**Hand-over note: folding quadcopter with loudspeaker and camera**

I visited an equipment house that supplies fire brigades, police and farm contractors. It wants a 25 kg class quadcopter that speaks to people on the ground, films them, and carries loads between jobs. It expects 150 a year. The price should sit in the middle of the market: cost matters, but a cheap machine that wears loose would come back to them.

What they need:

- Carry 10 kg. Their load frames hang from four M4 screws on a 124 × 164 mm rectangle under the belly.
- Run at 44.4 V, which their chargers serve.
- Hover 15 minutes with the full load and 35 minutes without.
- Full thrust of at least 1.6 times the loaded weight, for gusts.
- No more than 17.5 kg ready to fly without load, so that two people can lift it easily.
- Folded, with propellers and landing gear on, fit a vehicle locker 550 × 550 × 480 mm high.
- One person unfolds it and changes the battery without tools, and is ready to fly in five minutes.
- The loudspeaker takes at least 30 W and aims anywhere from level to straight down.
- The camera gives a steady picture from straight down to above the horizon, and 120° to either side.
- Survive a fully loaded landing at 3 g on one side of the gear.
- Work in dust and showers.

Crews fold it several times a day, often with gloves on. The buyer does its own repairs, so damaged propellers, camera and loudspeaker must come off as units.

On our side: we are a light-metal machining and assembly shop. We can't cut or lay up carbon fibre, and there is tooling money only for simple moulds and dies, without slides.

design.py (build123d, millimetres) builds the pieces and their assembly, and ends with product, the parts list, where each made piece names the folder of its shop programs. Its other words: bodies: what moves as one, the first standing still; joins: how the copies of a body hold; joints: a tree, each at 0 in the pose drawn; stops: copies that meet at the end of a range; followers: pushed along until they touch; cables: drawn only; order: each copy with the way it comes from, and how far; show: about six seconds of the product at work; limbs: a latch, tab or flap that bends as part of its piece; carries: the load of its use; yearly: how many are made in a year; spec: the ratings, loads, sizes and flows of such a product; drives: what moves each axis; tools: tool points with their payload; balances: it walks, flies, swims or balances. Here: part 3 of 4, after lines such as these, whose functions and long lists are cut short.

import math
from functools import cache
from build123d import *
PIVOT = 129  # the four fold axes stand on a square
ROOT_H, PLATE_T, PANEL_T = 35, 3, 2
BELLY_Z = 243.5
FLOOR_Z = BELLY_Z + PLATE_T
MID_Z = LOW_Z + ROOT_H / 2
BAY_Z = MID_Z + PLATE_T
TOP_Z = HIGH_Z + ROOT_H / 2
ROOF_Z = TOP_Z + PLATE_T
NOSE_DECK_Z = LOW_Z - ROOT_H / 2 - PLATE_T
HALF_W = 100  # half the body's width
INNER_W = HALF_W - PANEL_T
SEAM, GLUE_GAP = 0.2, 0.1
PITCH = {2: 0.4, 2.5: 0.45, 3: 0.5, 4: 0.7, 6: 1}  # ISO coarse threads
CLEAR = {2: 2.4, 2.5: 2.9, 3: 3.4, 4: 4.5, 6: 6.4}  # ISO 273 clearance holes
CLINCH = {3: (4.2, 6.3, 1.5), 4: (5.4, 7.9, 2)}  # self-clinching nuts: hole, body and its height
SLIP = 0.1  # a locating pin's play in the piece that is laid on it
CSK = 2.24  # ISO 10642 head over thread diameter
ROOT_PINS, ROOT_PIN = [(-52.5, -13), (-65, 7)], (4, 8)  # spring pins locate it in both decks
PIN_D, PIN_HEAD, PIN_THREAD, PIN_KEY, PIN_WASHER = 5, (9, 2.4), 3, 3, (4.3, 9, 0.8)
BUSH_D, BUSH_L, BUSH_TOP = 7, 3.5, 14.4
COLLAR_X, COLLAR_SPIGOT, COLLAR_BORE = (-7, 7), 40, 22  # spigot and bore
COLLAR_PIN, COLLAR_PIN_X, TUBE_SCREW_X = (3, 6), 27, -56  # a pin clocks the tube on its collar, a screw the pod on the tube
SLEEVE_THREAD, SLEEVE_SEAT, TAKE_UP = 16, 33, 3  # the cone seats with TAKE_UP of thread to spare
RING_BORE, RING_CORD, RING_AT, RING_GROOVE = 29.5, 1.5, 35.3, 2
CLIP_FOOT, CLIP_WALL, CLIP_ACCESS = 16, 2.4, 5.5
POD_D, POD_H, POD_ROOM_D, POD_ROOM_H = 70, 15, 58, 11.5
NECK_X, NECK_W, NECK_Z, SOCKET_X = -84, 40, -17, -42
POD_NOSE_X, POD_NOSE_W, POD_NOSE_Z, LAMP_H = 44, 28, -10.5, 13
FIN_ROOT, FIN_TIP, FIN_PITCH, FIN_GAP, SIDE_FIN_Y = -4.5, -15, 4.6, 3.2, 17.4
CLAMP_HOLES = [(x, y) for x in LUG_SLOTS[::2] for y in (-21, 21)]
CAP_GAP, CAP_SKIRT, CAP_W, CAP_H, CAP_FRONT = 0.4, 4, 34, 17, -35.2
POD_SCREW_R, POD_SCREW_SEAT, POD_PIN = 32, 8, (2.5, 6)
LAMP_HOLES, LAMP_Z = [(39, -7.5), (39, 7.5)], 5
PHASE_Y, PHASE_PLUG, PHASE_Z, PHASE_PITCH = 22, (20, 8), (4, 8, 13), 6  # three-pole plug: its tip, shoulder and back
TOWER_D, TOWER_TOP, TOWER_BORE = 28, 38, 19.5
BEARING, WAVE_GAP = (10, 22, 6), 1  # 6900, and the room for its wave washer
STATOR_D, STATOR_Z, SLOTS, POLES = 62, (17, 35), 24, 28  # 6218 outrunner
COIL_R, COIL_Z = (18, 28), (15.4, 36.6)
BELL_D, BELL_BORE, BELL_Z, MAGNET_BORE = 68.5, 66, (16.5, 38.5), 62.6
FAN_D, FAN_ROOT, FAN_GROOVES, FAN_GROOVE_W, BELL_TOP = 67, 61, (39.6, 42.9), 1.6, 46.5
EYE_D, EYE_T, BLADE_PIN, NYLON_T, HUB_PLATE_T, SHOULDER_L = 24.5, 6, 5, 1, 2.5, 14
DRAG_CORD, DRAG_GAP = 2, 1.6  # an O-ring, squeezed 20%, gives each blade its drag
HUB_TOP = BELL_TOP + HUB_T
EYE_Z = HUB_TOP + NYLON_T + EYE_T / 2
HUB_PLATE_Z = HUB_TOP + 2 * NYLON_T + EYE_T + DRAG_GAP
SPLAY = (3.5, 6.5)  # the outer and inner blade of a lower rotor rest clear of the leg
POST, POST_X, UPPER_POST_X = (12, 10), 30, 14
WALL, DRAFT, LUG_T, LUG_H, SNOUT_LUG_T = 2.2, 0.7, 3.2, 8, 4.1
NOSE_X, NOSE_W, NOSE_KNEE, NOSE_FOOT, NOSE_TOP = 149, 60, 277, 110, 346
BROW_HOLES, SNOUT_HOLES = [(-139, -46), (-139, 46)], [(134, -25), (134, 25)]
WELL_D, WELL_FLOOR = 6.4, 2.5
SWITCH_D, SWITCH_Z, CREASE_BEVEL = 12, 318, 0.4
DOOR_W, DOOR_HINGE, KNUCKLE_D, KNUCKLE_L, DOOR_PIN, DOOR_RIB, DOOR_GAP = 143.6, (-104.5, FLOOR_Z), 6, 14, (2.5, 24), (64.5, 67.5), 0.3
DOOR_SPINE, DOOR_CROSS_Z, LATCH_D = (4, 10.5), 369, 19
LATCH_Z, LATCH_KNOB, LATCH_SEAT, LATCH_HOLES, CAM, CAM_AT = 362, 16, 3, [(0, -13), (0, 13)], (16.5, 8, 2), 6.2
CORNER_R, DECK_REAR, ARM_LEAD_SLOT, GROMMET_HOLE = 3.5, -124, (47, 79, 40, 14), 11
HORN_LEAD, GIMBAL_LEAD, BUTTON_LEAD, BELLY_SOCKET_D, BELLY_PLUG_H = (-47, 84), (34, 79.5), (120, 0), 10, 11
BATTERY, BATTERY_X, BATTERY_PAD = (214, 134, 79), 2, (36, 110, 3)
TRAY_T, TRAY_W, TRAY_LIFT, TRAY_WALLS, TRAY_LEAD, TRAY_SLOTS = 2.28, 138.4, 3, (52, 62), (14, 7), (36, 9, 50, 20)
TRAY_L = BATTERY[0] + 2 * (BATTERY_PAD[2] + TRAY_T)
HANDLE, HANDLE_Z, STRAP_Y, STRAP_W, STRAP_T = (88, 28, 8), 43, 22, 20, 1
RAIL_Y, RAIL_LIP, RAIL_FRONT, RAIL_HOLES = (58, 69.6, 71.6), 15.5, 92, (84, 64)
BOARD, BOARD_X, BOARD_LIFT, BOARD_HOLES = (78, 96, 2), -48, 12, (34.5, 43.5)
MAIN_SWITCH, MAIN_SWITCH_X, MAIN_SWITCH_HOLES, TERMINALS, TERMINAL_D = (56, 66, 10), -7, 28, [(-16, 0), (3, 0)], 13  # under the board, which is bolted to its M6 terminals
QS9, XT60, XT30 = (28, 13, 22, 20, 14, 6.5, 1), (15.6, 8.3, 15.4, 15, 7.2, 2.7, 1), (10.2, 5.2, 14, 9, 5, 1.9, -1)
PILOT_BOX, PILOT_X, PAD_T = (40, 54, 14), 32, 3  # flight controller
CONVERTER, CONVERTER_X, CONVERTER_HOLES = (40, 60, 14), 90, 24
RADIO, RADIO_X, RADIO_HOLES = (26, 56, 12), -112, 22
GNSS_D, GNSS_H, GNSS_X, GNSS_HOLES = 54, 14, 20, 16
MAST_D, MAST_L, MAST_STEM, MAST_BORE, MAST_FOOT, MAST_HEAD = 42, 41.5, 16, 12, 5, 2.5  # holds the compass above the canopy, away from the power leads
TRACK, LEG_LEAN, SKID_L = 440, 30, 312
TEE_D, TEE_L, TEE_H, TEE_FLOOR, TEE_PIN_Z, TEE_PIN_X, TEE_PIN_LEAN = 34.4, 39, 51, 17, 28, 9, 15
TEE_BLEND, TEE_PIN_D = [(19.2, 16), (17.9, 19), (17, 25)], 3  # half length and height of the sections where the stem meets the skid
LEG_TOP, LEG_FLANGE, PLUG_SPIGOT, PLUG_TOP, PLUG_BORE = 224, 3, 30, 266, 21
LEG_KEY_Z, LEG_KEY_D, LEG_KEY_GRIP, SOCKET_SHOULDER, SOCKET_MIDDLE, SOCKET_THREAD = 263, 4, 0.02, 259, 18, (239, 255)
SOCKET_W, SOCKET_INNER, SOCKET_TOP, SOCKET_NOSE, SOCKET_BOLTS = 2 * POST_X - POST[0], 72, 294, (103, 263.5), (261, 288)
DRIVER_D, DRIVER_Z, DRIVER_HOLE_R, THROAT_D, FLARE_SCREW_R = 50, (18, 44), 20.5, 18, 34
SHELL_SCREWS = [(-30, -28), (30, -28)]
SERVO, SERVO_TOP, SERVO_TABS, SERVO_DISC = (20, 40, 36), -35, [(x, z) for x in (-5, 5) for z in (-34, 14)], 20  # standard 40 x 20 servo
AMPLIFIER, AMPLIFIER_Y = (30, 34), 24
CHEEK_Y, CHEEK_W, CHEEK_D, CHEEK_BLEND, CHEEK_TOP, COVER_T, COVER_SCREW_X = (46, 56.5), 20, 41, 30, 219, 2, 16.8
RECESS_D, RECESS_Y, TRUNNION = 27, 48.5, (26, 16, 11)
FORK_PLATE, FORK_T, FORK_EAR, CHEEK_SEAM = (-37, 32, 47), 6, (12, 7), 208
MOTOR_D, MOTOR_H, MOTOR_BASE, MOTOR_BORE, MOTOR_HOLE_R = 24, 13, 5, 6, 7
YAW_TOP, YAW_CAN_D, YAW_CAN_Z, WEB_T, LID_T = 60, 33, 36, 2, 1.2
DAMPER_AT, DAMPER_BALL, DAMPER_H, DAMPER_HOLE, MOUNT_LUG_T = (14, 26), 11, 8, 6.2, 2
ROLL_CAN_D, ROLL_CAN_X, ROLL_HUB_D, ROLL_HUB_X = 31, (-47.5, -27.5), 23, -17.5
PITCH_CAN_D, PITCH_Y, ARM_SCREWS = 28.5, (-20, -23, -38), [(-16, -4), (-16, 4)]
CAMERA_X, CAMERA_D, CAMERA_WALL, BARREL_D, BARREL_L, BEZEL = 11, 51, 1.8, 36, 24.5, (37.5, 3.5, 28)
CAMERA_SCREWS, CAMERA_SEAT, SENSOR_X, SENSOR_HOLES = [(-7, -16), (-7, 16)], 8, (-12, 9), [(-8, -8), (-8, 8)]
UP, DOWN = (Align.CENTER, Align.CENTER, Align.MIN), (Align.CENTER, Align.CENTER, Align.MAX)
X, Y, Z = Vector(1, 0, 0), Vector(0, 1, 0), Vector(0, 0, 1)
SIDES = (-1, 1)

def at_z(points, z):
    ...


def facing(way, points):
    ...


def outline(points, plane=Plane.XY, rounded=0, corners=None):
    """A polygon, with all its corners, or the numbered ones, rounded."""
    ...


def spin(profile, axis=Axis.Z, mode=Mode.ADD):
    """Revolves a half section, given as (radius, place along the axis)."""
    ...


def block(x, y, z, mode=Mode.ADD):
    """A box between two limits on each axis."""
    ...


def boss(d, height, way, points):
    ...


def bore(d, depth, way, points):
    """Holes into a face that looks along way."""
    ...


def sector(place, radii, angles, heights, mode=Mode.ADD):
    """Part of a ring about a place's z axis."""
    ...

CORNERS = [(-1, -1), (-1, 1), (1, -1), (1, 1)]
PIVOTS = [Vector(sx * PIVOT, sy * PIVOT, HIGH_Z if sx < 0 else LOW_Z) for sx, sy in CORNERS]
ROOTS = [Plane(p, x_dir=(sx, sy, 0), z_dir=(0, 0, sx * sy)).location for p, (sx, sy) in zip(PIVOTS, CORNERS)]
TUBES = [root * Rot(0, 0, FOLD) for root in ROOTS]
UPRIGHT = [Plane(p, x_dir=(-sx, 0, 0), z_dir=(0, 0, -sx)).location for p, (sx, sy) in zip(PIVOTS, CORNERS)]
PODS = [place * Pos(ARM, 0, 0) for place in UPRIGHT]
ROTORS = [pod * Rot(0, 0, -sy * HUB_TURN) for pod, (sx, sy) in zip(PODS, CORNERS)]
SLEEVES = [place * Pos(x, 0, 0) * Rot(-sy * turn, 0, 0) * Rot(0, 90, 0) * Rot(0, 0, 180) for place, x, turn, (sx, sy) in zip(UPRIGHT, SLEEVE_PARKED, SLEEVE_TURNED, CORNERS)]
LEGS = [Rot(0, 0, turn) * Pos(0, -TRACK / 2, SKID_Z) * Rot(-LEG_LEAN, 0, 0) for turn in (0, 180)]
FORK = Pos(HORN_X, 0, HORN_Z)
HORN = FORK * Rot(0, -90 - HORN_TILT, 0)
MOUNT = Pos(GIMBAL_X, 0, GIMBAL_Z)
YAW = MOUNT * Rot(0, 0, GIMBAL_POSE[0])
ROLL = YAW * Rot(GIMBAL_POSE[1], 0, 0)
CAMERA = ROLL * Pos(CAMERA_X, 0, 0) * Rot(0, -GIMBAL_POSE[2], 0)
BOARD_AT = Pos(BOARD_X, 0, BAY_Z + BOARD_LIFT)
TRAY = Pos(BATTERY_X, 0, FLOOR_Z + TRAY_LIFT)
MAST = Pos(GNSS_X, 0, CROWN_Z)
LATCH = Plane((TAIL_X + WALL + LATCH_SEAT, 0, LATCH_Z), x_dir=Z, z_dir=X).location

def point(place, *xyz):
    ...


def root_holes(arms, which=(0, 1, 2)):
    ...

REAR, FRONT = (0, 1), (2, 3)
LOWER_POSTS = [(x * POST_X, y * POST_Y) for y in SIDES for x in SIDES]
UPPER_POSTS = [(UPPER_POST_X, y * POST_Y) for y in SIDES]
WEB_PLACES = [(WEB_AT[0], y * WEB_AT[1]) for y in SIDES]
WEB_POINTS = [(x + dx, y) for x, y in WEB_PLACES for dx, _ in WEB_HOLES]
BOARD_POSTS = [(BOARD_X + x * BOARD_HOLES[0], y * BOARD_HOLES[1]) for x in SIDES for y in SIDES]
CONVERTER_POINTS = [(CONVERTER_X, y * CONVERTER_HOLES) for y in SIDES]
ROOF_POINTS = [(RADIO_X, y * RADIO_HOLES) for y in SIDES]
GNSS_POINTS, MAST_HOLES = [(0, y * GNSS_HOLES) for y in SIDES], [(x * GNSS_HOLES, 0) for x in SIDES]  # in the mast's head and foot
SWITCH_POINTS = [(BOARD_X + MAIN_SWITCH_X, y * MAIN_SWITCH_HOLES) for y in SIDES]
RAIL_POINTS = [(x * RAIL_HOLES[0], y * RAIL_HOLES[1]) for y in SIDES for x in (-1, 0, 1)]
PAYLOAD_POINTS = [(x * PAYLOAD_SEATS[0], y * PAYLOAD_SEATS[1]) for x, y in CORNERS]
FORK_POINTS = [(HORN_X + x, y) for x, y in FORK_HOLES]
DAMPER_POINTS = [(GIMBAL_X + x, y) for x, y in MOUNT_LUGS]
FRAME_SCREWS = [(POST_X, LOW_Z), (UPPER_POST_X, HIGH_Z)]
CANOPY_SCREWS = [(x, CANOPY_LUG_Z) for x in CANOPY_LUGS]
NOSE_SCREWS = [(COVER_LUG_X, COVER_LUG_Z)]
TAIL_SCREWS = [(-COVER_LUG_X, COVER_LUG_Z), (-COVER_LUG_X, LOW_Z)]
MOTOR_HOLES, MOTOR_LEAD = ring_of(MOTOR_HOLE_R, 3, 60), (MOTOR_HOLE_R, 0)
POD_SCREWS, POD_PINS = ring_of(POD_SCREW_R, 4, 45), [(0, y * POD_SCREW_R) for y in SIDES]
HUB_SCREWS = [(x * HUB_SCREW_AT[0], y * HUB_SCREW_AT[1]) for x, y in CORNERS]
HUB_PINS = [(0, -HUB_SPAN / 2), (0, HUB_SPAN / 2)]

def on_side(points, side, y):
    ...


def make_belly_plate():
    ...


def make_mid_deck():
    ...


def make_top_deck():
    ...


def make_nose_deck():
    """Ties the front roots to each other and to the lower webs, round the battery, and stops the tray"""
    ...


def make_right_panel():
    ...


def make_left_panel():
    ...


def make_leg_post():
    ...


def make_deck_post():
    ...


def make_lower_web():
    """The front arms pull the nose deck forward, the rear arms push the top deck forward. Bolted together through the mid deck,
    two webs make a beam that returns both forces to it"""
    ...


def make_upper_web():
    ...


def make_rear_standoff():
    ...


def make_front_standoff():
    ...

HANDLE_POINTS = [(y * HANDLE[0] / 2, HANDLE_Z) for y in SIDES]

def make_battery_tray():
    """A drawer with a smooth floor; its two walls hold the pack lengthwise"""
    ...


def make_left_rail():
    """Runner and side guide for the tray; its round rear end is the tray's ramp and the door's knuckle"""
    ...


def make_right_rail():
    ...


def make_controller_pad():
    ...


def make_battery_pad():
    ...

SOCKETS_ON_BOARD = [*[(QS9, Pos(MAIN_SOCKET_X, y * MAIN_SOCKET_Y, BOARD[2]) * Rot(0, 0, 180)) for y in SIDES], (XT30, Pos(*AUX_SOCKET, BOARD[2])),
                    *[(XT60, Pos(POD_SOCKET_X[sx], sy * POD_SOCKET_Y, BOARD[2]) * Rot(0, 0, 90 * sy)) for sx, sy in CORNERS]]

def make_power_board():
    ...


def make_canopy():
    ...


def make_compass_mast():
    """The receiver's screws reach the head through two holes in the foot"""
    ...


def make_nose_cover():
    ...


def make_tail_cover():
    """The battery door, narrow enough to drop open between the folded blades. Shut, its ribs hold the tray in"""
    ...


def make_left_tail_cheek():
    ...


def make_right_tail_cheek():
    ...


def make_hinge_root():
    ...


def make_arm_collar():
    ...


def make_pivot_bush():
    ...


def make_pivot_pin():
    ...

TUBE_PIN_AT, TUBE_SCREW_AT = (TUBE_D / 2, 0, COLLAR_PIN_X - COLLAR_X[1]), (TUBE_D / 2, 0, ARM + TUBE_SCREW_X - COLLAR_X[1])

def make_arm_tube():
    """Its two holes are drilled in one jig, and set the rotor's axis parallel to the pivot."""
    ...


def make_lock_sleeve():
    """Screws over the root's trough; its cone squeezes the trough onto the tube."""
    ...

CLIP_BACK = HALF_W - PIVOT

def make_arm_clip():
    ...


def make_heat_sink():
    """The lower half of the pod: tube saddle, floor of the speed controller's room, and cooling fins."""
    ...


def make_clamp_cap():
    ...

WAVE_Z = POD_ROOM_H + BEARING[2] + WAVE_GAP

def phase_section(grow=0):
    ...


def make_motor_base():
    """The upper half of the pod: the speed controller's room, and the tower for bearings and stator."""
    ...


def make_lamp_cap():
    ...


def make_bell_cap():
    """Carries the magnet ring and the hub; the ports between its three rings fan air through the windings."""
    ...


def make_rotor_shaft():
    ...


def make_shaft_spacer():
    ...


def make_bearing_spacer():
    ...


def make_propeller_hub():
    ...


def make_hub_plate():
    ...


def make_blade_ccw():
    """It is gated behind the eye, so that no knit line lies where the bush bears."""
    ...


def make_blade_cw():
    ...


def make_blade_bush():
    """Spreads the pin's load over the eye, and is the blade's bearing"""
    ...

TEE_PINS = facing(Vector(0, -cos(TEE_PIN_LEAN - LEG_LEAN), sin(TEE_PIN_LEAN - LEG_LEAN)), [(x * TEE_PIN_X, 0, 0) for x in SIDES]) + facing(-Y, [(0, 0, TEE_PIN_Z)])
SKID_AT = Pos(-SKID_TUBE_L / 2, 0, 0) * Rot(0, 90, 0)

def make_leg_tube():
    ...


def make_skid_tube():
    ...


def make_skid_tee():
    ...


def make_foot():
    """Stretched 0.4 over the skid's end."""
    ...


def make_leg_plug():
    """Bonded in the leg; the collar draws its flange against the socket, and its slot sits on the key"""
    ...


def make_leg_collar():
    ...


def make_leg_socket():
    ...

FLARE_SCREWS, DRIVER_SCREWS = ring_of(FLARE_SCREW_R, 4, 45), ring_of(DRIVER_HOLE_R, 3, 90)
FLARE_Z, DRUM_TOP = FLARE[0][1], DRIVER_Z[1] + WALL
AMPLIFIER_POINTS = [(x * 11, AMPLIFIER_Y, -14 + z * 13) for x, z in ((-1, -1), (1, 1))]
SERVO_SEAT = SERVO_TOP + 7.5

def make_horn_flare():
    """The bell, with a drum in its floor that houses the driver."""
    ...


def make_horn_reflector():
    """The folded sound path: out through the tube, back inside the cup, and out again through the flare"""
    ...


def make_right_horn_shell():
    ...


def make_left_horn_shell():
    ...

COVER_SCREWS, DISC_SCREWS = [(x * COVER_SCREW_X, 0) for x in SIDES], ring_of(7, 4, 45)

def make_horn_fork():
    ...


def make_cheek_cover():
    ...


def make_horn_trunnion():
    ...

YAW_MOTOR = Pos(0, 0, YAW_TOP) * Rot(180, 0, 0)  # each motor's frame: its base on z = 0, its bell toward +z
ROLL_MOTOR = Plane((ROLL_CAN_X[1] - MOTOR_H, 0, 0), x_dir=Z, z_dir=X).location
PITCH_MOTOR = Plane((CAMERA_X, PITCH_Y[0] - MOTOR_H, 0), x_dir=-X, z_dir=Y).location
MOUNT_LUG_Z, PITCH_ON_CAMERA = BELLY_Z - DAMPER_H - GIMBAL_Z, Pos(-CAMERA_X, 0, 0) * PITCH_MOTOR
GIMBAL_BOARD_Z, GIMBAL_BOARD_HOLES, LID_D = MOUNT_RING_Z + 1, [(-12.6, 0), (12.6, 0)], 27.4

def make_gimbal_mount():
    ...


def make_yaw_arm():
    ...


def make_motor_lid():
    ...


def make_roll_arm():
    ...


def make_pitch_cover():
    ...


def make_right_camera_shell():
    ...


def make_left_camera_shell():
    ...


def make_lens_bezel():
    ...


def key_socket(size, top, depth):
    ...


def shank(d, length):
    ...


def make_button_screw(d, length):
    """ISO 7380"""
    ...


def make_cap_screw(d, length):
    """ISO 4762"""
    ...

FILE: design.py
@cache
def make_flat_screw(d, length):
    """ISO 10642"""
    with BuildPart() as screw:
        spin([(0, 0), (CSK * d / 2, 0), (d / 2, -(CSK - 1) * d / 2), *shank(d, length)])
        key_socket({2: 1.3, 2.5: 1.5, 3: 2}[d], 0, 0.44 * d)
    return screw.part


@cache
def make_pan_screw(d, length):
    """ISO 7045, or the pointed thread-forming kind in 2.2 and 2.9."""
    head, height = {2: (4, 1.6), 2.2: (4.2, 1.8), 2.9: (5.5, 2.4)}[d]
    tip = shank(d, length) if d == 2 else [(d / 2, 0.8 * d - length), (0.1 * d, -length), (0, -length)]
    with BuildPart() as screw:
        spin([(0, height), (0.32 * head, height), (head / 2, 0.5 * height), (head / 2, 0), (d / 2, 0), *tip])
        with Locations((0, 0, height)):
            for turn in (0, 90):
                Box(head / 2, 0.25 * d, height, rotation=(0, 0, turn), mode=Mode.SUBTRACT)
    return screw.part


SHOULDER_THREAD = 5  # its tip stays 0.6 above the bell cap


@cache
def make_shoulder_screw():
    with BuildPart() as screw:
        spin([(0, 3.5), (3.6, 3.5), (4, 3.1), (4, 0), (BLADE_PIN / 2, 0), (BLADE_PIN / 2, -SHOULDER_L), (2, -SHOULDER_L), *shank(4, SHOULDER_L + SHOULDER_THREAD)])
        key_socket(3, 3.5, 2.2)
    return screw.part


@cache
def make_nut(d, flats, height):
    with BuildPart() as nut:
        with BuildSketch():
            RegularPolygon(flats / 2, 6, major_radius=False)
            Circle(d / 2, mode=Mode.SUBTRACT)
        extrude(amount=height)
    return nut.part


@cache
def make_ring(inside, outside, height, start=0):
    """Washers and inserts."""
    with BuildPart() as ring:
        spin([(inside / 2, start), (outside / 2, start), (outside / 2, start + height), (inside / 2, start + height)])
    return ring.part


@cache
def make_dowel(d, length):
    with BuildPart() as dowel:
        spin([(0, 0), (0.4 * d, 0), (d / 2, 0.1 * d), (d / 2, length - 0.1 * d), (0.4 * d, length), (0, length)])
    return dowel.part


@cache
def make_spring_pin(d, length):
    """ISO 8752, as driven in."""
    with BuildPart() as pin:
        spin([(0.3 * d, 0), (0.42 * d, 0), (d / 2, 0.15 * d), (d / 2, length - 0.15 * d), (0.42 * d, length), (0.3 * d, length)])
        block((0, d), (-0.1, 0.1), (0, length), Mode.SUBTRACT)
    return pin.part


@cache
def make_press_nut(d):
    hole, body, height = CLINCH[d]
    with BuildPart() as nut:
        spin([(d / 2, -0.9), (hole / 2, -0.9), (hole / 2, 0), (body / 2, 0), (body / 2, height), (d / 2, height)])
    return nut.part


@cache
def make_wave_washer():
    """Three waves, as fitted: 0.6 lower than when free."""
    radii, strip = (8.6, BEARING[1] / 2 - 0.15), 0.25
    with BuildPart() as washer:
        for k in range(6):
            level = 0 if k % 2 else strip - WAVE_GAP
            sector(Location(), radii, (60 * k, 60 * k + 60), (level - strip, level))
            sector(Location(), radii, (60 * k - 1, 60 * k + 1), (-WAVE_GAP, 0))
    return washer.part


@cache
def make_bearing_ring(outer):
    (inside, outside, width), play = BEARING, 0.03 * outer
    race = [(6.3 + play, width), (6.3 + play, 4.5 + play), (6.9 + play, 4.5 + play), (6.9 + play, 1.5 - play), (6.3 + play, 1.5 - play), (6.3 + play, 0)]
    far = outside / 2 if outer else inside / 2
    with BuildPart() as ring:
        spin([(far, 0), (far, width), *race])
    return ring.part


@cache
def make_o_ring(inside, cord):
    with BuildPart() as ring:
        Torus((inside + cord) / 2, cord / 2)
    return ring.part


@cache
def make_grommet():
    """For a hole in a plate that starts at z = 0."""
    hole, lip, top = GROMMET_HOLE / 2, GROMMET_HOLE / 2 + 1, PLATE_T + 1
    with BuildPart() as grommet:
        spin([(hole - 1, -1), (lip - 0.6, -1), (lip, -0.4), (lip, 0), (hole, 0), (hole, PLATE_T), (lip, PLATE_T), (lip, top - 0.6), (lip - 0.6, top), (hole - 1, top)])
    return grommet.part


@cache
def make_gimbal_damper():
    """A hollow ball with a buttoned neck at each end. Four of 1.2 N/mm carry the gimbal at 22 Hz, well under the rotors' 52 to 92."""
    neck, head, low = DAMPER_HOLE / 2, DAMPER_HOLE / 2 + 1.3, -DAMPER_H - MOUNT_LUG_T
    with BuildPart() as damper:
        with Locations((0, 0, -DAMPER_H / 2)):
            Sphere(DAMPER_BALL / 2)
            Box(DAMPER_BALL + 1, DAMPER_BALL + 1, DAMPER_H, mode=Mode.INTERSECT)
        spin([(0, low - 1.2), (neck, low - 1.2), (head, low), (neck, low), (neck, PLATE_T), (head, PLATE_T), (neck, PLATE_T + 1.2), (0, PLATE_T + 1.2)])
        with Locations((0, 0, -DAMPER_H / 2)):
            Sphere(DAMPER_BALL / 2 - 1.2, mode=Mode.SUBTRACT)
            Cylinder(neck - 1.2, 3 * DAMPER_H, mode=Mode.SUBTRACT)
    return damper.part


@cache
def make_slot_grommet():
    length, width = ARM_LEAD_SLOT[2:]
    with BuildPart() as grommet:
        for z, height, lip in ((-1, 1, 0.8), (0, PLATE_T, 0), (PLATE_T, 1, 0.8)):
            with BuildSketch(Plane.XY.offset(z)):
                SlotOverall(length + 2 * lip, width + 2 * lip)
                SlotOverall(length - 1.6, width - 1.6, mode=Mode.SUBTRACT)
            extrude(amount=height)
    return grommet.part


@cache
def make_lamp():
    with BuildPart() as lamp:
        spin([(0, 0), (2.9, 0), (2.9, 1), (2.5, 1), (2.5, 6.1), (2.1, 7.4), (1.2, 8.3), (0, 8.6)])
        Box(3, 0.5, 4, align=DOWN)
    return lamp.part


@cache
def make_safety_switch():
    with BuildPart() as switch:
        spin([(0, -14), (SWITCH_D / 2 - 0.8, -14), (SWITCH_D / 2 + 0.4, -WALL - 0.6), (SWITCH_D / 2 + 0.4, -WALL), (SWITCH_D / 2, -WALL), (SWITCH_D / 2, 0), (7.5, 0), (7, 1.5), (4, 1.5), (4, 3.5), (0, 3.5)])
        block((-3, 3), (-0.3, 0.3), (-19.1, -14))
    return switch.part


# ================================================================ bought units
@cache
def make_stator():
    with BuildPart() as stator:
        with BuildSketch(Plane.XY.offset(STATOR_Z[0])):
            Circle(STATOR_D / 2)
            with PolarLocations(STATOR_D / 2, SLOTS, 180 / SLOTS):
                Rectangle(5, 1.6, mode=Mode.SUBTRACT)
            Circle(COIL_R[1] + 1, mode=Mode.SUBTRACT)
            with PolarLocations(sum(COIL_R) / 2, SLOTS):
                Rectangle(COIL_R[1] - COIL_R[0] + 3, 2.4)
            Circle(COIL_R[0])
            Circle(TOWER_D / 2, mode=Mode.SUBTRACT)
        extrude(amount=STATOR_Z[1] - STATOR_Z[0])
    return stator.part


@cache
def make_windings():
    with BuildPart() as windings:
        spin([(COIL_R[0] + 0.2, COIL_Z[0]), (COIL_R[1], COIL_Z[0]), (COIL_R[1], COIL_Z[1]), (COIL_R[0] + 0.2, COIL_Z[1])])
        with Locations((0, 0, sum(STATOR_Z) / 2)):
            with PolarLocations(sum(COIL_R) / 2, SLOTS):  # the teeth
                Box(COIL_R[1] - COIL_R[0] + 2, 2.4, STATOR_Z[1] - STATOR_Z[0], mode=Mode.SUBTRACT)
            with PolarLocations(COIL_R[1], SLOTS, 180 / SLOTS):  # between the coils
                Box(17, 0.6, 30, mode=Mode.SUBTRACT)
    return windings.part


@cache
def make_magnet_ring():
    with BuildPart() as ring:
        add(make_ring(BELL_BORE, BELL_D, BELL_Z[1] - BELL_Z[0], BELL_Z[0]))
        with Locations((0, 0, sum(STATOR_Z) / 2)):
            with PolarLocations(MAGNET_BORE / 2 + 1, POLES):
                Box(2, 5.6, STATOR_Z[1] - STATOR_Z[0])
    return ring.part


@cache
def make_speed_controller():
    with BuildPart() as esc:
        Cylinder(POD_ROOM_D / 2 - 2, 2.4, align=UP)
        with Locations((0, 0, 2.4)):
            with GridLocations(7, 13, 4, 3):  # three half bridges, two transistors a switch
                Box(5, 6, 1.4, align=UP)
        boss(8, 6.5, Z, [(x, -20.5, 2.4) for x in (-9, 0, 9)])  # link capacitors
        extrude(Pos(0, 0, 2.4) * phase_section(), PHASE_Z[1] - 2.4)  # phase socket
        extrude(Pos(0, 0, PHASE_Z[0]) * phase_section(-1), PHASE_Z[1] - PHASE_Z[0], mode=Mode.SUBTRACT)
        block((-25.5, -18), (-8, 8), (2.4, 7))  # lead terminals
        block((18, 23), (-3, 3), (2.4, 7))  # lamp socket
    return esc.part


@cache
def make_phase_plug():
    """It stands in the motor base, and the speed controller is pushed onto it."""
    tip, shoulder, back = PHASE_Z
    with BuildPart() as plug:
        extrude(Pos(0, 0, shoulder) * phase_section(), back - shoulder)
        extrude(Pos(0, 0, shoulder) * phase_section(-1), tip + SEAM - shoulder)
    return plug.part


def case(size, rounded=3):
    with BuildPart() as box:
        with BuildSketch():
            RectangleRounded(*size[:2], rounded)
        extrude(amount=size[2])
        chamfer(box.edges().group_by(Axis.Z)[-1], 1)
    return box.part


@cache
def make_battery():
    return case(BATTERY, 4)


@cache
def make_battery_strap():
    """Lengthwise round tray and pack, under the tray between the rails; it closes on the rear wall."""
    end, top = TRAY_L / 2, TRAY_T + BATTERY[2]
    within = outline([(-end, 0), (end, 0), (end, TRAY_WALLS[1]), (BATTERY[0] / 2, top), (-BATTERY[0] / 2, top), (-end, TRAY_WALLS[0])], Plane.XZ, rounded=2 * TRAY_T, corners=(0, 1))
    with BuildPart() as strap:
        with BuildSketch(Plane.XZ):
            add(Plane.XZ.to_local_coords(within))
            offset(amount=STRAP_T)
        extrude(amount=STRAP_W / 2, both=True)
        block((-end - 3 * STRAP_T, -end), (-STRAP_W / 2, STRAP_W / 2), (8, HANDLE_Z - 6))
        extrude(within, STRAP_W, both=True, mode=Mode.SUBTRACT)
    return strap.part


@cache
def make_tray_handle():
    span, reach, d = HANDLE
    with BuildPart() as handle:
        with BuildLine(Plane.YZ) as bow:
            FilletPolyline((-span / 2, 0), (-span / 2, reach - d / 2), (span / 2, reach - d / 2), (span / 2, 0), radius=d)
        with BuildSketch():
            with Locations((0, -span / 2)):
                Circle(d / 2)
        sweep(path=bow.line)
        bore(3, 8, -Z, [(0, y, 0) for y, _ in HANDLE_POINTS])
    return handle.part


@cache
def make_latch_body():
    """Quarter-turn latch with a detent at each end, screwed behind the door; z points into the bay, x up."""
    half, top = CAM[1] / 2, CAM_AT + CAM[2]
    with BuildPart() as body:
        with BuildSketch():
            SlotCenterToCenter(2 * LATCH_HOLES[1][1], 7, rotation=90)
        extrude(amount=2.5)
        Cylinder(LATCH_D / 2, CAM_AT - SEAM, align=UP)
        block((half, 2 * half), (-half - 2, -half), (0, top))  # the cam's two stops
        block((-half - 2, -half), (half, 2 * half), (0, top))
        bore(CAM[1] + SLIP, top, Z, [(0, 0, top)])
        bore(CLEAR[2], 2.5, Z, at_z(LATCH_HOLES, 2.5))
    return body.part


@cache
def make_latch_cam():
    face = -LATCH_SEAT - WALL - 1
    with BuildPart() as cam:
        spin([(0, face), (LATCH_KNOB / 2, face), (LATCH_KNOB / 2, -SEAM), (CAM[1] / 2, -SEAM), (CAM[1] / 2, CAM_AT), (0, CAM_AT)])
        with BuildSketch(Plane.XY.offset(face)):  # wing
            SlotOverall(LATCH_KNOB - 0.5, 4)
        extrude(amount=-9)
        with BuildSketch(Plane.XY.offset(CAM_AT)):
            with Locations(((CAM[0] - CAM[1] / 2) / 2, 0)):
                SlotOverall(CAM[0] + CAM[1] / 2, CAM[1])
        extrude(amount=CAM[2])
    return cam.part


@cache
def make_main_switch():
    """Its base gives off its heat, 7 W at full power, to the mid deck."""
    posts = [(x - MAIN_SWITCH_X, y) for x, y in TERMINALS]
    with BuildPart() as unit:
        add(case(MAIN_SWITCH))
        boss(TERMINAL_D, BOARD_LIFT, Z, at_z(posts, 0))
        bore(6, 10, Z, at_z(posts, BOARD_LIFT))
        bore(3, 6, -Z, [(0, y * MAIN_SWITCH_HOLES, 0) for y in SIDES])
    return unit.part

@cache
def make_belly_socket():
    """Snaps into the belly from below."""
    r = BELLY_SOCKET_D / 2
    with BuildPart() as socket:
        spin([(r - 1.5, -1), (r + 1.5, -1), (r + 1.5, 0), (r, 0), (r, PLATE_T), (r + 0.45, PLATE_T), (r - 0.5, PLATE_T + 4), (r - 0.5, 12), (0, 12), (0, 5), (r - 1.5, 5)])
    return socket.part


@cache
def make_belly_plug():
    """Angled, with a push-pull lock; its lead leaves toward -y."""
    r = BELLY_SOCKET_D / 2
    with BuildPart() as plug:
        spin([(0, -BELLY_PLUG_H), (r, -BELLY_PLUG_H), (r + 1, 1 - BELLY_PLUG_H), (r + 1, -1), (r - 1.5, -1), (r - 1.5, 4.8), (0, 4.8)])
        boss(7, 12, -Y, [(0, 0, 3.5 - BELLY_PLUG_H + 0.5)])
    return plug.part


@cache
def make_flight_controller():
    with BuildPart() as unit:
        add(case(PILOT_BOX))
        with Locations((0, 0, PILOT_BOX[2] / 2)):
            with GridLocations(12, PILOT_BOX[1], 3, 2), Locations((0, 0)):  # keyed sockets on its four sides
                Box(9, 2, 5, mode=Mode.SUBTRACT)
            with GridLocations(PILOT_BOX[0], 14, 2, 3):
                Box(2, 10, 5, mode=Mode.SUBTRACT)
    return unit.part


@cache
def make_converter():
    with BuildPart() as unit:
        add(case(CONVERTER))
        with Locations((0, 0, CONVERTER[2])):
            with GridLocations(5, 0, 7, 1):
                Box(2.5, CONVERTER[1], 6, mode=Mode.SUBTRACT)
        bore(3, 6, -Z, [(0, y * CONVERTER_HOLES, 0) for y in SIDES])
    return unit.part


@cache
def make_radio():
    with BuildPart() as unit:
        add(case(RADIO))
        bore(3, 6, -Z, [(0, y * RADIO_HOLES, 0) for y in SIDES])
    return unit.part


@cache
def make_gnss_receiver():
    with BuildPart() as unit:
        spin([(0, 0), (GNSS_D / 2, 0), (GNSS_D / 2, GNSS_H - 4), (GNSS_D / 2 - 5, GNSS_H), (0, GNSS_H)])
        bore(3, 6, -Z, [(0, y * GNSS_HOLES, 0) for y in SIDES])
    return unit.part


def xt_section(size, inset=0):
    width, height = size[0] / 2 - inset, size[1] - inset
    return outline([(-width, inset), (width, inset), (width, height - size[1] / 4), (width - size[1] / 4, height), (-width, height)], Plane.YZ)


@cache
def make_xt_socket(size):
    with BuildPart() as socket:
        extrude(Pos(-2, 0, 0) * xt_section(size), size[2] + 2, dir=X)
        extrude(Pos(size[2], 0, 0) * xt_section(size, 0.9), 7, dir=-X, mode=Mode.SUBTRACT)
        boss(size[5] - 0.3, BOARD[2] + 1, -Z, [(0, side * size[4] / 2, 0) for side in SIDES])
    return socket.part


@cache
def make_xt_plug(size):
    with BuildPart() as plug:
        extrude(Pos(size[2], 0, 0) * xt_section(size), size[3], dir=X)
        extrude(Pos(size[2], 0, 0) * xt_section(size, 0.9), 6.8, dir=-X)
    return plug.part


@cache
def make_horn_driver():
    with BuildPart() as driver:
        spin([(0, DRIVER_Z[0]), (DRIVER_D / 2, DRIVER_Z[0]), (DRIVER_D / 2, DRIVER_Z[1]), (THROAT_D / 2, DRIVER_Z[1]), (3, DRIVER_Z[1] - 10), (0, DRIVER_Z[1] - 10)])
        bore(3.2, DRIVER_Z[1] - DRIVER_Z[0], Z, at_z(DRIVER_SCREWS, DRIVER_Z[1]))
    return driver.part


@cache
def make_amplifier():
    with BuildPart() as board:
        block((-AMPLIFIER[0] / 2, AMPLIFIER[0] / 2), (AMPLIFIER_Y - 1.6, AMPLIFIER_Y), (-14 - AMPLIFIER[1] / 2, -14 + AMPLIFIER[1] / 2))
        block((-7, 7), (AMPLIFIER_Y - 9, AMPLIFIER_Y - 1.6), (-22, -8))  # heat sink
        boss(6.3, 8, -Y, [(11, AMPLIFIER_Y - 1.6, z) for z in (-26, -18)])
        bore(CLEAR[2], 1.6, Y, AMPLIFIER_POINTS)
    return board.part


@cache
def make_servo_case():
    with BuildPart() as servo:
        block((-SERVO[0] / 2, SERVO[0] / 2), (SERVO_TOP, SERVO_TOP + SERVO[2]), (10 - SERVO[1], 10))
        block((-9, 9), (SERVO_SEAT, SERVO_SEAT + 2), (SERVO_TABS[0][1] - 3, SERVO_TABS[1][1] + 3))
        bore(2.6, 2, -Y, [(x, SERVO_SEAT, z) for x, z in SERVO_TABS])
        bore(6.05, 8, -Y, [(0, SERVO_TOP, 0)])
    return servo.part


@cache
def make_servo_output():
    with BuildPart() as output:
        spin([(0, SERVO_TOP + 8), (3, SERVO_TOP + 8), (3, SERVO_TOP - 3), (SERVO_DISC / 2, SERVO_TOP - 3), (SERVO_DISC / 2, -CHEEK_Y[0]), (0, -CHEEK_Y[0])], Axis.Y)
        bore(2.5, 6, -Y, on_side(DISC_SCREWS, -1, CHEEK_Y[0]))
    return output.part


@cache
def make_gimbal_stator():
    with BuildPart() as stator:
        spin([(4, 0), (MOTOR_D / 2, 0), (MOTOR_D / 2, MOTOR_BASE - 0.3), (9.8, MOTOR_BASE - 0.3), (9.8, 9), (4, 9)])
        bore(2, 3.5, -Z, at_z(MOTOR_HOLES, 0))
    return stator.part


@cache
def make_gimbal_rotor():
    with BuildPart() as rotor:
        spin([(MOTOR_BORE / 2, 0.5), (3.98, 0.5), (3.98, 9.05), (10.1, 9.05), (10.1, MOTOR_BASE), (MOTOR_D / 2, MOTOR_BASE), (MOTOR_D / 2, MOTOR_H), (MOTOR_BORE / 2, MOTOR_H)])
        bore(2, 3.5, Z, at_z(MOTOR_HOLES, MOTOR_H))
    return rotor.part


@cache
def make_gimbal_controller():
    with BuildPart() as board:
        Cylinder(15.5, 1.2, align=UP)
        with Locations((0, -8, 1.2)):
            Box(9, 9, 1.4, align=UP)
        block((-5, 5), (6, 11), (1.2, 7))  # socket
        bore(CLEAR[2], 1.2, Z, at_z(GIMBAL_BOARD_HOLES, 1.2))
    return board.part


@cache
def make_camera_module():
    with BuildPart() as module:
        block(SENSOR_X, (-11, 11), (-11, 11))
        boss(14, BARREL_L - 1 - SENSOR_X[1], X, [(SENSOR_X[1], 0, 0)])
        bore(2, 4, X, [(SENSOR_X[1], y, z) for y, z in SENSOR_HOLES])
    return module.part


@cache
def make_lens_window():
    with BuildPart() as glass:
        Cylinder(BEZEL[2] / 2, 2, align=UP)
    return glass.part


# ================================================================ the copies' places
def on_each(frames, places):
    return [frame * place for frame in frames for place in places]


def blade_place(arm, pin):
    """Every blade lies back up, whichever way its motor stands, and is folded along its arm."""
    (sx, sy), eye = CORNERS[arm], point(ROTORS[arm], *HUB_PINS[pin], EYE_Z)
    return Pos(eye) * Rot(0, 0, 180 if sx < 0 else sy * blade_splay(arm, pin))


def is_inner(arm, pin):
    return HUB_PINS[pin][1] * CORNERS[arm][1] < 0


def blade_splay(arm, pin):
    return SPLAY[is_inner(arm, pin)] if arm in FRONT else 0


def side_places(points, y):
    return [place for side in SIDES for place in facing(Y * side, on_side(points, side, y))]


def motor_screws(motor, z, way):
    return [motor * place for place in facing(Z * way, at_z(MOTOR_HOLES, z + way * WEB_T))]


CW_ARMS, CCW_ARMS = (0, 3), (1, 2)
BEARING_PLACES = on_each(PODS, [Pos(0, 0, TOWER_TOP - BEARING[2]), Pos(0, 0, POD_ROOM_H)])
CLIPS = [Plane((-POST_X, sy * PIVOT, p.Z), x_dir=Y * sy, z_dir=X).location for p, (sx, sy) in zip(PIVOTS, CORNERS)]
MAIN_SOCKETS, AUX_SOCKETS, POD_SOCKETS = [[BOARD_AT * place for size, place in SOCKETS_ON_BOARD if size == kind] for kind in (QS9, XT30, XT60)]
GIMBAL_MOTORS = [YAW * YAW_MOTOR, YAW * ROLL_MOTOR, ROLL * PITCH_MOTOR]
GIMBAL_STATORS = [MOUNT * YAW_MOTOR, *GIMBAL_MOTORS[1:]]
GIMBAL_ROTORS = [GIMBAL_MOTORS[0], ROLL * ROLL_MOTOR, CAMERA * PITCH_ON_CAMERA]
LEG_COLLARS = [place * Pos(0, 0, LEG_TOP + SLEEVE_SEAT) * Rot(180, 0, 0) for place in LEGS]
PITCH_COVER = ROLL * Pos(CAMERA_X, PITCH_Y[2], 0) * Rot(90, 0, 0)
ARM_TUBES = [place * Pos(COLLAR_X[1], 0, 0) * Rot(0, 90, 0) for place in UPRIGHT]
ROOT_PIN_PLACES = on_each(ROOTS, [place for side in SIDES for place in facing(-Z * side, at_z(ROOT_PINS, side * (ROOT_H / 2 + PLATE_T)))])
BELLY_SOCKETS = [Pos(x, y, BELLY_Z) for x, y in (HORN_LEAD, GIMBAL_LEAD)]
PANEL_SCREWS = FRAME_SCREWS + CANOPY_SCREWS + NOSE_SCREWS + TAIL_SCREWS
FRAME_SCREW_SETS = {  # M4 screws through the plates, in the order in which they go in
    "under mid deck": facing(-Z, at_z(root_holes(REAR, (0, 2)) + UPPER_POSTS, MID_Z)),
    "over front roots": facing(Z, at_z(root_holes(FRONT), BAY_Z)),
    "under nose deck": facing(-Z, at_z(root_holes(FRONT, (0, 2)), NOSE_DECK_Z)),
    "over leg posts": facing(Z, at_z(LOWER_POSTS, BAY_Z)),
    "under belly": facing(-Z, at_z(LOWER_POSTS + root_holes(REAR + FRONT, (1,)), BELLY_Z)),
    "over top deck": facing(Z, at_z(root_holes(REAR) + UPPER_POSTS + WEB_POINTS, ROOF_Z)),
}

if __name__ == "__main__":
    assembly = Compound(children=[
        Pos(0, 0, BELLY_Z) * make_belly_plate(),  # Belly plate-1
        Pos(0, 0, MID_Z) * make_mid_deck(),  # Mid deck-1
        Pos(0, 0, TOP_Z) * make_top_deck(),  # Top deck-1
        Pos(0, 0, NOSE_DECK_Z) * make_nose_deck(),  # Nose deck-1
        Pos(0, -INNER_W, 0) * Rot(90, 0, 0) * make_right_panel(),  # Right panel-1
        Pos(0, HALF_W, 0) * Rot(90, 0, 0) * make_left_panel(),  # Left panel-1
        *[Pos(x, y, FLOOR_Z) * make_leg_post() for x, y in LOWER_POSTS],  # Leg post
        *[Pos(x, y, BAY_Z) * make_deck_post() for x, y in UPPER_POSTS],  # Deck post
        *[Pos(x, y, MID_Z - ROOT_H) * make_lower_web() for x, y in WEB_PLACES],  # Lower web
        *[Pos(x, y, BAY_Z) * make_upper_web() for x, y in WEB_PLACES],  # Upper web
        *[place * make_cap_screw(4, 50) for place in facing(-Z, at_z(WEB_POINTS, NOSE_DECK_Z))],  # Web screw
        *[Pos(x, y, FLOOR_Z) * make_rear_standoff() for x, y in root_holes(REAR, (1,))],  # Rear standoff
        *[Pos(x, y, FLOOR_Z) * make_front_standoff() for x, y in root_holes(FRONT, (1,))],  # Front standoff
        *[place * make_spring_pin(*ROOT_PIN) for place in ROOT_PIN_PLACES],  # Root pin
        *[place * make_button_screw(4, 10) for places in FRAME_SCREW_SETS.values() for place in places],  # Frame screw
        *[place * make_flat_screw(2.5, 6) for place in side_places(PANEL_SCREWS, HALF_W)],  # Panel screw
        Location() * make_canopy(),  # Canopy-1
        Location() * make_nose_cover(),  # Nose cover-1
        Location() * make_tail_cover(),  # Tail cover-1
        Location() * make_right_tail_cheek(),  # Right tail cheek-1
        Location() * make_left_tail_cheek(),  # Left tail cheek-1
        *[facing(-Y * side, [(DOOR_HINGE[0], side * RAIL_Y[2], DOOR_HINGE[1])])[0] * make_spring_pin(*DOOR_PIN) for side in SIDES],  # Door pin
        LATCH * make_latch_body(),  # Latch body-1
        LATCH * make_latch_cam(),  # Latch cam-1
        *[LATCH * Pos(x, y, 2.5) * make_pan_screw(2.2, 6.5) for x, y in LATCH_HOLES],  # Latch screw
        *[place * make_ring(2.5, 3.5, 3, -3) for place in side_places(CANOPY_SCREWS + NOSE_SCREWS + TAIL_SCREWS, INNER_W)],  # Cover insert
        *[place * make_ring(3, 4, 4, -4) for place in facing(Z, at_z(SNOUT_HOLES, MID_Z))],  # Nose insert
        *[place * make_press_nut(3) for place in facing(-Z, at_z(BROW_HOLES, TOP_Z) + at_z(RAIL_POINTS, BELLY_Z)) + facing(Z, at_z(FORK_POINTS, FLOOR_Z))],  # Press nut
        *[Pos(x, y, FLOOR_Z) * make_press_nut(4) for x, y in PAYLOAD_POINTS],  # Payload nut
        *[place * make_button_screw(3, 8) for place in facing(Z, at_z(BROW_HOLES, ROOF_Z + WELL_FLOOR))],  # Brow screw
        *[place * make_button_screw(3, 10) for place in facing(Z, at_z(SNOUT_HOLES, BAY_Z + WELL_FLOOR))],  # Snout screw
        *[Pos(x, y, MID_Z) * make_grommet() for x, y in (HORN_LEAD, BUTTON_LEAD)],  # Grommet
        *[place * make_belly_socket() for place in BELLY_SOCKETS],  # Belly socket
        *[place * make_belly_plug() for place in BELLY_SOCKETS],  # Belly plug
        *[Pos(ARM_LEAD_SLOT[0], y * ARM_LEAD_SLOT[1], MID_Z) * make_slot_grommet() for y in SIDES],  # Slot grommet
        *[place * make_arm_clip() for place in CLIPS],  # Arm clip
        *[place * make_button_screw(2.5, 8) for place in on_each(CLIPS, facing(X, [(CLIP_BACK + CLIP_WALL, 0, 0)]))],  # Clip screw
        *[place * make_nut(2.5, 5, 2) for place in on_each(CLIPS[:2], facing(-X, [(INNER_W - PIVOT, 0, 0)]))],  # Clip nut

        Location() * make_right_rail(),  # Right rail-1
        Location() * make_left_rail(),  # Left rail-1
        *[Pos(x, y, FLOOR_Z + TRAY_LIFT - SEAM) * make_flat_screw(3, 8) for x, y in RAIL_POINTS],  # Rail screw
        TRAY * make_battery_tray(),  # Battery tray-1
        TRAY * Pos(-TRAY_L / 2, 0, HANDLE_Z) * Rot(0, -90, 0) * make_tray_handle(),  # Tray handle-1
        *[TRAY * place * make_flat_screw(3, 8) for place in facing(X, [(TRAY_T - TRAY_L / 2, y, z) for y, z in HANDLE_POINTS])],  # Handle screw
        *[TRAY * Pos(side * BATTERY[0] / 2, 0, TRAY_WALLS[0] - BATTERY_PAD[0] / 2 - 2) * Rot(0, 90 * side, 0) * make_battery_pad() for side in SIDES],  # Battery pad
        TRAY * Pos(0, 0, TRAY_T) * make_battery(),  # Battery-1
        *[TRAY * Pos(0, y * STRAP_Y, 0) * make_battery_strap() for y in SIDES],  # Battery strap
        Pos(BOARD_X + MAIN_SWITCH_X, 0, BAY_Z) * make_main_switch(),  # Main switch-1
        *[BOARD_AT * Pos(x, y, BOARD[2]) * make_button_screw(6, 10) for x, y in TERMINALS],  # Terminal screw
        BOARD_AT * make_power_board(),  # Power board-1
        *[Pos(x, y, BAY_Z) * make_nut(3, 5, BOARD_LIFT) for x, y in BOARD_POSTS],  # Board pillar
        *[place * make_button_screw(3, 6) for place in facing(Z, at_z(BOARD_POSTS, BAY_Z + BOARD_LIFT + BOARD[2]))],  # Board screw
        *[place * make_flat_screw(3, 6) for place in facing(-Z, at_z(BOARD_POSTS + CONVERTER_POINTS + SWITCH_POINTS, MID_Z))],  # Deck screw
        *[place * make_xt_socket(QS9) for place in MAIN_SOCKETS],  # Battery socket
        *[place * make_xt_plug(QS9) for place in MAIN_SOCKETS],  # Battery plug
        *[place * make_xt_socket(XT60) for place in POD_SOCKETS],  # Pod socket
        *[place * make_xt_plug(XT60) for place in POD_SOCKETS],  # Pod plug
        AUX_SOCKETS[0] * make_xt_socket(XT30),  # Converter socket-1
        AUX_SOCKETS[0] * make_xt_plug(XT30),  # Converter plug-1
        Pos(PILOT_X, 0, BAY_Z) * make_controller_pad(),  # Controller pad-1
        Pos(PILOT_X, 0, BAY_Z + PAD_T) * make_flight_controller(),  # Flight controller-1
        Pos(CONVERTER_X, 0, BAY_Z) * make_converter(),  # Converter-1
        Pos(RADIO_X, 0, ROOF_Z) * make_radio(),  # Radio-1
        MAST * make_compass_mast(),  # Compass mast-1
        MAST * Pos(0, 0, MAST_L) * make_gnss_receiver(),  # GNSS receiver-1
        *[MAST * place * make_button_screw(3, 6) for place in facing(-Z, at_z(GNSS_POINTS, MAST_L - MAST_HEAD) + at_z(MAST_HOLES, -WALL))],  # Mast screw
        *[place * make_button_screw(3, 8) for place in facing(-Z, at_z(ROOF_POINTS, TOP_Z))],  # Roof screw
        Pos(NOSE_X, 0, SWITCH_Z) * Rot(0, 90, 0) * make_safety_switch(),  # Safety switch-1

        *[place * make_hinge_root() for place in ROOTS],  # Hinge root
        *[place * Pos(0, 0, ROOT_H / 2) * make_pivot_pin() for place in UPRIGHT],  # Pivot pin
        *[place * make_ring(*PIN_WASHER) for place in on_each(UPRIGHT, facing(-Z, [(0, 0, -ROOT_H / 2)]))],  # Pivot washer
        *[place * make_nut(4, 7, 2) for place in on_each(UPRIGHT, facing(-Z, [(0, 0, -ROOT_H / 2 - PIN_WASHER[2])]))],  # Pivot nut
        *[place * make_arm_collar() for place in TUBES],  # Arm collar
        *[place * make_pivot_bush() for place in on_each(TUBES, [Rot(turn, 0, 0) * Pos(0, 0, BUSH_TOP - BUSH_L) for turn in (0, 180)])],  # Pivot bush
        *[place * make_arm_tube() for place in ARM_TUBES],  # Arm tube
        *[place * Pos(0, 0, SEAM) * make_spring_pin(*COLLAR_PIN) for place in on_each(ARM_TUBES, facing(-X, [TUBE_PIN_AT]))],  # Collar pin
        *[place * make_lock_sleeve() for place in SLEEVES],  # Lock sleeve
        *[place * Pos(0, 0, RING_AT) * make_o_ring(RING_BORE, RING_CORD) for place in SLEEVES + LEG_COLLARS],  # Sleeve O-ring

        *[place * make_heat_sink() for place in PODS],  # Heat sink
        *[place * make_clamp_cap() for place in PODS],  # Clamp cap
        *[place * make_button_screw(3, 16) for place in on_each(PODS, facing(Z, at_z(CLAMP_HOLES, CAP_SKIRT)))],  # Clamp screw
        *[place * make_button_screw(4, 6) for place in on_each(PODS, facing(-Z, [(TUBE_SCREW_X, 0, NECK_Z)]))],  # Tube screw
        *[place * make_motor_base() for place in PODS],  # Motor base
        *[place * make_spring_pin(*POD_PIN) for place in on_each(PODS, facing(Z, at_z(POD_PINS, -POD_PIN[1] / 2)))],  # Pod pin
        *[place * make_cap_screw(3, 10) for place in on_each(PODS, facing(-Z, at_z(POD_SCREWS, FIN_ROOT)))],  # Pod screw
        *[place * make_speed_controller() for place in PODS],  # Speed controller
        *[place * make_lamp_cap() for place in PODS],  # Lamp cap
        *[place * Pos(POD_NOSE_X - 9.6, 0, LAMP_Z) * Rot(0, 90, 0) * make_lamp() for place in PODS],  # Lamp
        *[place * make_pan_screw(2.2, 16) for place in on_each(PODS, facing(-Z, at_z(LAMP_HOLES, POD_NOSE_Z)))],  # Lamp screw
        *[place * make_phase_plug() for place in PODS],  # Phase plug
        *[place * make_stator() for place in PODS],  # Stator
        *[place * make_windings() for place in PODS],  # Windings
        *[place * make_bearing_ring(True) for place in BEARING_PLACES],  # Bearing outer ring
        *[place * make_bearing_ring(False) for place in BEARING_PLACES],  # Bearing inner ring
        *[place * Pos(0, 0, WAVE_Z) * make_wave_washer() for place in PODS],  # Wave washer
        *[place * make_magnet_ring() for place in ROTORS],  # Magnet ring
        *[place * make_bell_cap() for place in ROTORS],  # Bell cap
        *[place * make_rotor_shaft() for place in ROTORS],  # Rotor shaft
        *[place * Pos(0, 0, TOWER_TOP) * make_shaft_spacer() for place in PODS],  # Shaft spacer
        *[place * Pos(0, 0, POD_ROOM_H + BEARING[2]) * make_bearing_spacer() for place in PODS],  # Bearing spacer
        *[place * Pos(0, 0, POD_ROOM_H - 1) * make_ring(4.3, 12, 1) for place in PODS],  # Shaft washer
        *[place * make_button_screw(4, 8) for place in on_each(PODS, facing(-Z, [(0, 0, POD_ROOM_H - 1)]))],  # Shaft screw
        *[place * Pos(0, 0, BELL_TOP) * make_propeller_hub() for place in ROTORS],  # Propeller hub
        *[place * make_button_screw(3, 12) for place in on_each(ROTORS, facing(Z, at_z(HUB_SCREWS, HUB_TOP)))],  # Hub screw
        *[place * make_ring(5.3, 10, NYLON_T) for place in on_each(ROTORS, facing(Z, at_z(HUB_PINS, HUB_TOP) + at_z(HUB_PINS, EYE_Z + EYE_T / 2)))],  # Blade washer
        *[place * make_o_ring(BLADE_PIN, DRAG_CORD) for place in on_each(ROTORS, facing(Z, at_z(HUB_PINS, HUB_PLATE_Z - DRAG_GAP / 2)))],  # Drag O-ring
        *[place * Pos(0, 0, HUB_PLATE_Z) * make_hub_plate() for place in ROTORS],  # Hub plate
        *[place * make_shoulder_screw() for place in on_each(ROTORS, facing(Z, at_z(HUB_PINS, HUB_PLATE_Z + HUB_PLATE_T)))],  # Blade screw
        *[blade_place(arm, pin) * make_blade_cw() for arm in CW_ARMS for pin in (0, 1)],  # Blade CW
        *[blade_place(arm, pin) * make_blade_ccw() for arm in CCW_ARMS for pin in (0, 1)],  # Blade CCW
        *[place * make_blade_bush() for place in on_each(ROTORS, facing(Z, at_z(HUB_PINS, EYE_Z - EYE_T / 2)))],  # Blade bush

        *[place * make_leg_socket() for place in LEGS],  # Leg socket
        *[place * Pos(-22.5, 0, LEG_KEY_Z) * Rot(0, 90, 0) * make_dowel(LEG_KEY_D, 45) for place in LEGS],  # Leg key
        *[facing(X * math.copysign(1, x), [(x + math.copysign(POST[0] / 2, x), y, z)])[0] * make_cap_screw(4, 18) for x, y in LOWER_POSTS for z in SOCKET_BOLTS],  # Socket screw
        *[place * make_leg_plug() for place in LEGS],  # Leg plug
        *[place * make_leg_collar() for place in LEG_COLLARS],  # Leg collar
        *[place * Pos(0, 0, TEE_FLOOR) * make_leg_tube() for place in LEGS],  # Leg tube
        *[place * make_skid_tee() for place in LEGS],  # Skid tee
        *[place * SKID_AT * make_skid_tube() for place in LEGS],  # Skid tube
        *[place * Pos(0, 0, -17.5) * make_dowel(TEE_PIN_D, 35) for place in on_each(LEGS, TEE_PINS)],  # Tee pin
        *[place * make_foot() for place in on_each(LEGS, facing(X, [(-SKID_L / 2, 0, 0)]) + facing(-X, [(SKID_L / 2, 0, 0)]))],  # Foot

        FORK * make_horn_fork(),  # Horn fork-1
        *[place * make_button_screw(3, 12) for place in facing(-Z, at_z(FORK_POINTS, BELLY_Z - FORK_EAR[1]))],  # Fork screw
        *[FORK * Pos(0, side * CHEEK_Y[1], 0) * Rot(-90 * side, 0, 0) * make_cheek_cover() for side in SIDES],  # Cheek cover
        *[FORK * place * make_ring(2, 3, 3, -3) for place in side_places(COVER_SCREWS, CHEEK_Y[1])],  # Cheek insert
        *[FORK * place * make_flat_screw(2, 5) for place in side_places(COVER_SCREWS, CHEEK_Y[1] + COVER_T)],  # Cheek screw
        FORK * Pos(0, RECESS_Y, 0) * Rot(-90, 0, 0) * make_horn_trunnion(),  # Horn trunnion-1
        FORK * make_servo_output(),  # Servo output-1
        *[FORK * place * make_button_screw(2.5, 6) for place in facing(-Y, on_side(DISC_SCREWS, -1, RECESS_Y))],  # Servo disc screw
        HORN * make_servo_case(),  # Servo case-1
        *[HORN * place * make_pan_screw(2.2, 6.5) for place in facing(Y, [(x, SERVO_SEAT + 2, z) for x, z in SERVO_TABS])],  # Servo screw
        HORN * make_right_horn_shell(),  # Right horn shell-1
        HORN * make_left_horn_shell(),  # Left horn shell-1
        *[HORN * place * make_pan_screw(2.9, 13) for place in facing(Y, [(x, 4, z) for x, z in SHELL_SCREWS])],  # Shell screw
        HORN * make_amplifier(),  # Amplifier-1
        *[HORN * place * Pos(0, 0, 1.6) * make_pan_screw(2.2, 6.5) for place in facing(-Y, AMPLIFIER_POINTS)],  # Amplifier screw
        HORN * make_horn_flare(),  # Horn flare-1
        *[HORN * place * make_pan_screw(2.9, 9.5) for place in facing(Z, at_z(FLARE_SCREWS, FLARE_Z + WALL))],  # Flare screw
        HORN * make_horn_driver(),  # Horn driver-1
        HORN * make_horn_reflector(),  # Horn reflector-1
        *[HORN * place * make_ring(3, 4, 4, -4) for place in facing(-Z, at_z(DRIVER_SCREWS, DRUM_TOP))],  # Reflector insert
        *[HORN * place * make_button_screw(3, 35) for place in facing(-Z, at_z(DRIVER_SCREWS, DRIVER_Z[0]))],  # Driver screw

        *[Pos(x, y, BELLY_Z) * make_gimbal_damper() for x, y in DAMPER_POINTS],  # Gimbal damper
        MOUNT * make_gimbal_mount(),  # Gimbal mount-1
        MOUNT * Pos(0, 0, GIMBAL_BOARD_Z) * make_gimbal_controller(),  # Gimbal controller-1
        *[MOUNT * Pos(x, y, GIMBAL_BOARD_Z + 1.2) * make_pan_screw(2.2, 6.5) for x, y in GIMBAL_BOARD_HOLES],  # Gimbal board screw
        *[place * make_gimbal_stator() for place in GIMBAL_STATORS],  # Gimbal stator
        *[place * make_gimbal_rotor() for place in GIMBAL_ROTORS],  # Gimbal rotor
        *[place * make_pan_screw(2, 5) for motor in GIMBAL_STATORS for place in motor_screws(motor, 0, -1)],  # Gimbal stator screw
        *[place * make_pan_screw(2, 5) for motor in GIMBAL_ROTORS for place in motor_screws(motor, MOTOR_H, 1)],  # Gimbal rotor screw
        YAW * make_yaw_arm(),  # Yaw arm-1
        *[YAW * place * make_motor_lid() for place in facing(Z, [(0, 0, YAW_CAN_Z)]) + facing(X, [(ROLL_CAN_X[0], 0, 0)])],  # Motor lid
        ROLL * make_roll_arm(),  # Roll arm-1
        PITCH_COVER * make_pitch_cover(),  # Pitch cover-1
        *[PITCH_COVER * Pos(x, y, 1.4) * make_pan_screw(2, 4) for x, y in ARM_SCREWS],  # Pitch cover screw
        CAMERA * make_right_camera_shell(),  # Right camera shell-1
        CAMERA * make_left_camera_shell(),  # Left camera shell-1
        *[CAMERA * place * make_pan_screw(2, 12) for place in facing(Y, [(x, CAMERA_SEAT, z) for x, z in CAMERA_SCREWS])],  # Camera screw
        CAMERA * make_camera_module(),  # Camera module-1
        *[CAMERA * place * make_pan_screw(2, 5) for place in facing(X, [(SENSOR_X[1] + 2, y, z) for y, z in SENSOR_HOLES])],  # Module screw
        CAMERA * Pos(BARREL_L, 0, 0) * Rot(0, 90, 0) * make_lens_bezel(),  # Lens bezel-1
        CAMERA * Pos(BARREL_L + 1, 0, 0) * Rot(0, 90, 0) * make_lens_window(),  # Lens window-1
    ])


# ================================================================ the product
def named(piece, *numbers):
    return [f"{piece}-{n}" for n in numbers]


def first(piece, count):
    return named(piece, *range(1, count + 1))


def share(piece, k, each=1):
    """The copies that belong to the k-th arm, leg or motor."""
    return named(piece, *range(k * each + 1, (k + 1) * each + 1))


def one(piece, k=0):
    return f"{piece}-{k + 1}"


def blade_of(arm, pin):
    piece, arms = ("Blade CW", CW_ARMS) if arm in CW_ARMS else ("Blade CCW", CCW_ARMS)
    return one(piece, 2 * arms.index(arm) + pin)


def made(material, finish, *pieces, **more):
    return {name: {"folder": name.lower().replace(" ", "_"), "material": material, "finish": finish, **more} for name in pieces}


def bought(what, *pieces, **more):
    return {name: {"bought": what, **more} for name in pieces}


def thread(male, d, start, end, pitch=None):
    return {"male": male, "d": d, "pitch": pitch or PITCH[d], "from": list(start), "to": list(end)}


def threads_in(d, depth, way, points):
    return [thread(False, d, p, Vector(p) - way * depth) for p in points]


ALLOY, STRONG_ALLOY, CAST_ALLOY, BLACK = "aluminium 6061-T6", "aluminium 7075-T6", "aluminium A356", "#17191d anodised aluminium"
PIECES = {
    **made(ALLOY, "#2b2e33 anodised aluminium", "Belly plate", "Mid deck", "Top deck", "Nose deck"),
    **made(STRONG_ALLOY, "#2b2e33 anodised aluminium", "Arm tube", "Leg tube", "Skid tube"),
    **made("aluminium 5052-H32", "aluminium", "Battery tray"),
    **made("phenolic laminate", "#41454e plastic", "Right panel", "Left panel"),
    **made(ALLOY, BLACK, "Deck post", "Lower web", "Upper web", "Heat sink", "Clamp cap", "Motor base", "Bell cap", "Propeller hub", "Hub plate", "Lens bezel", "Compass mast"),
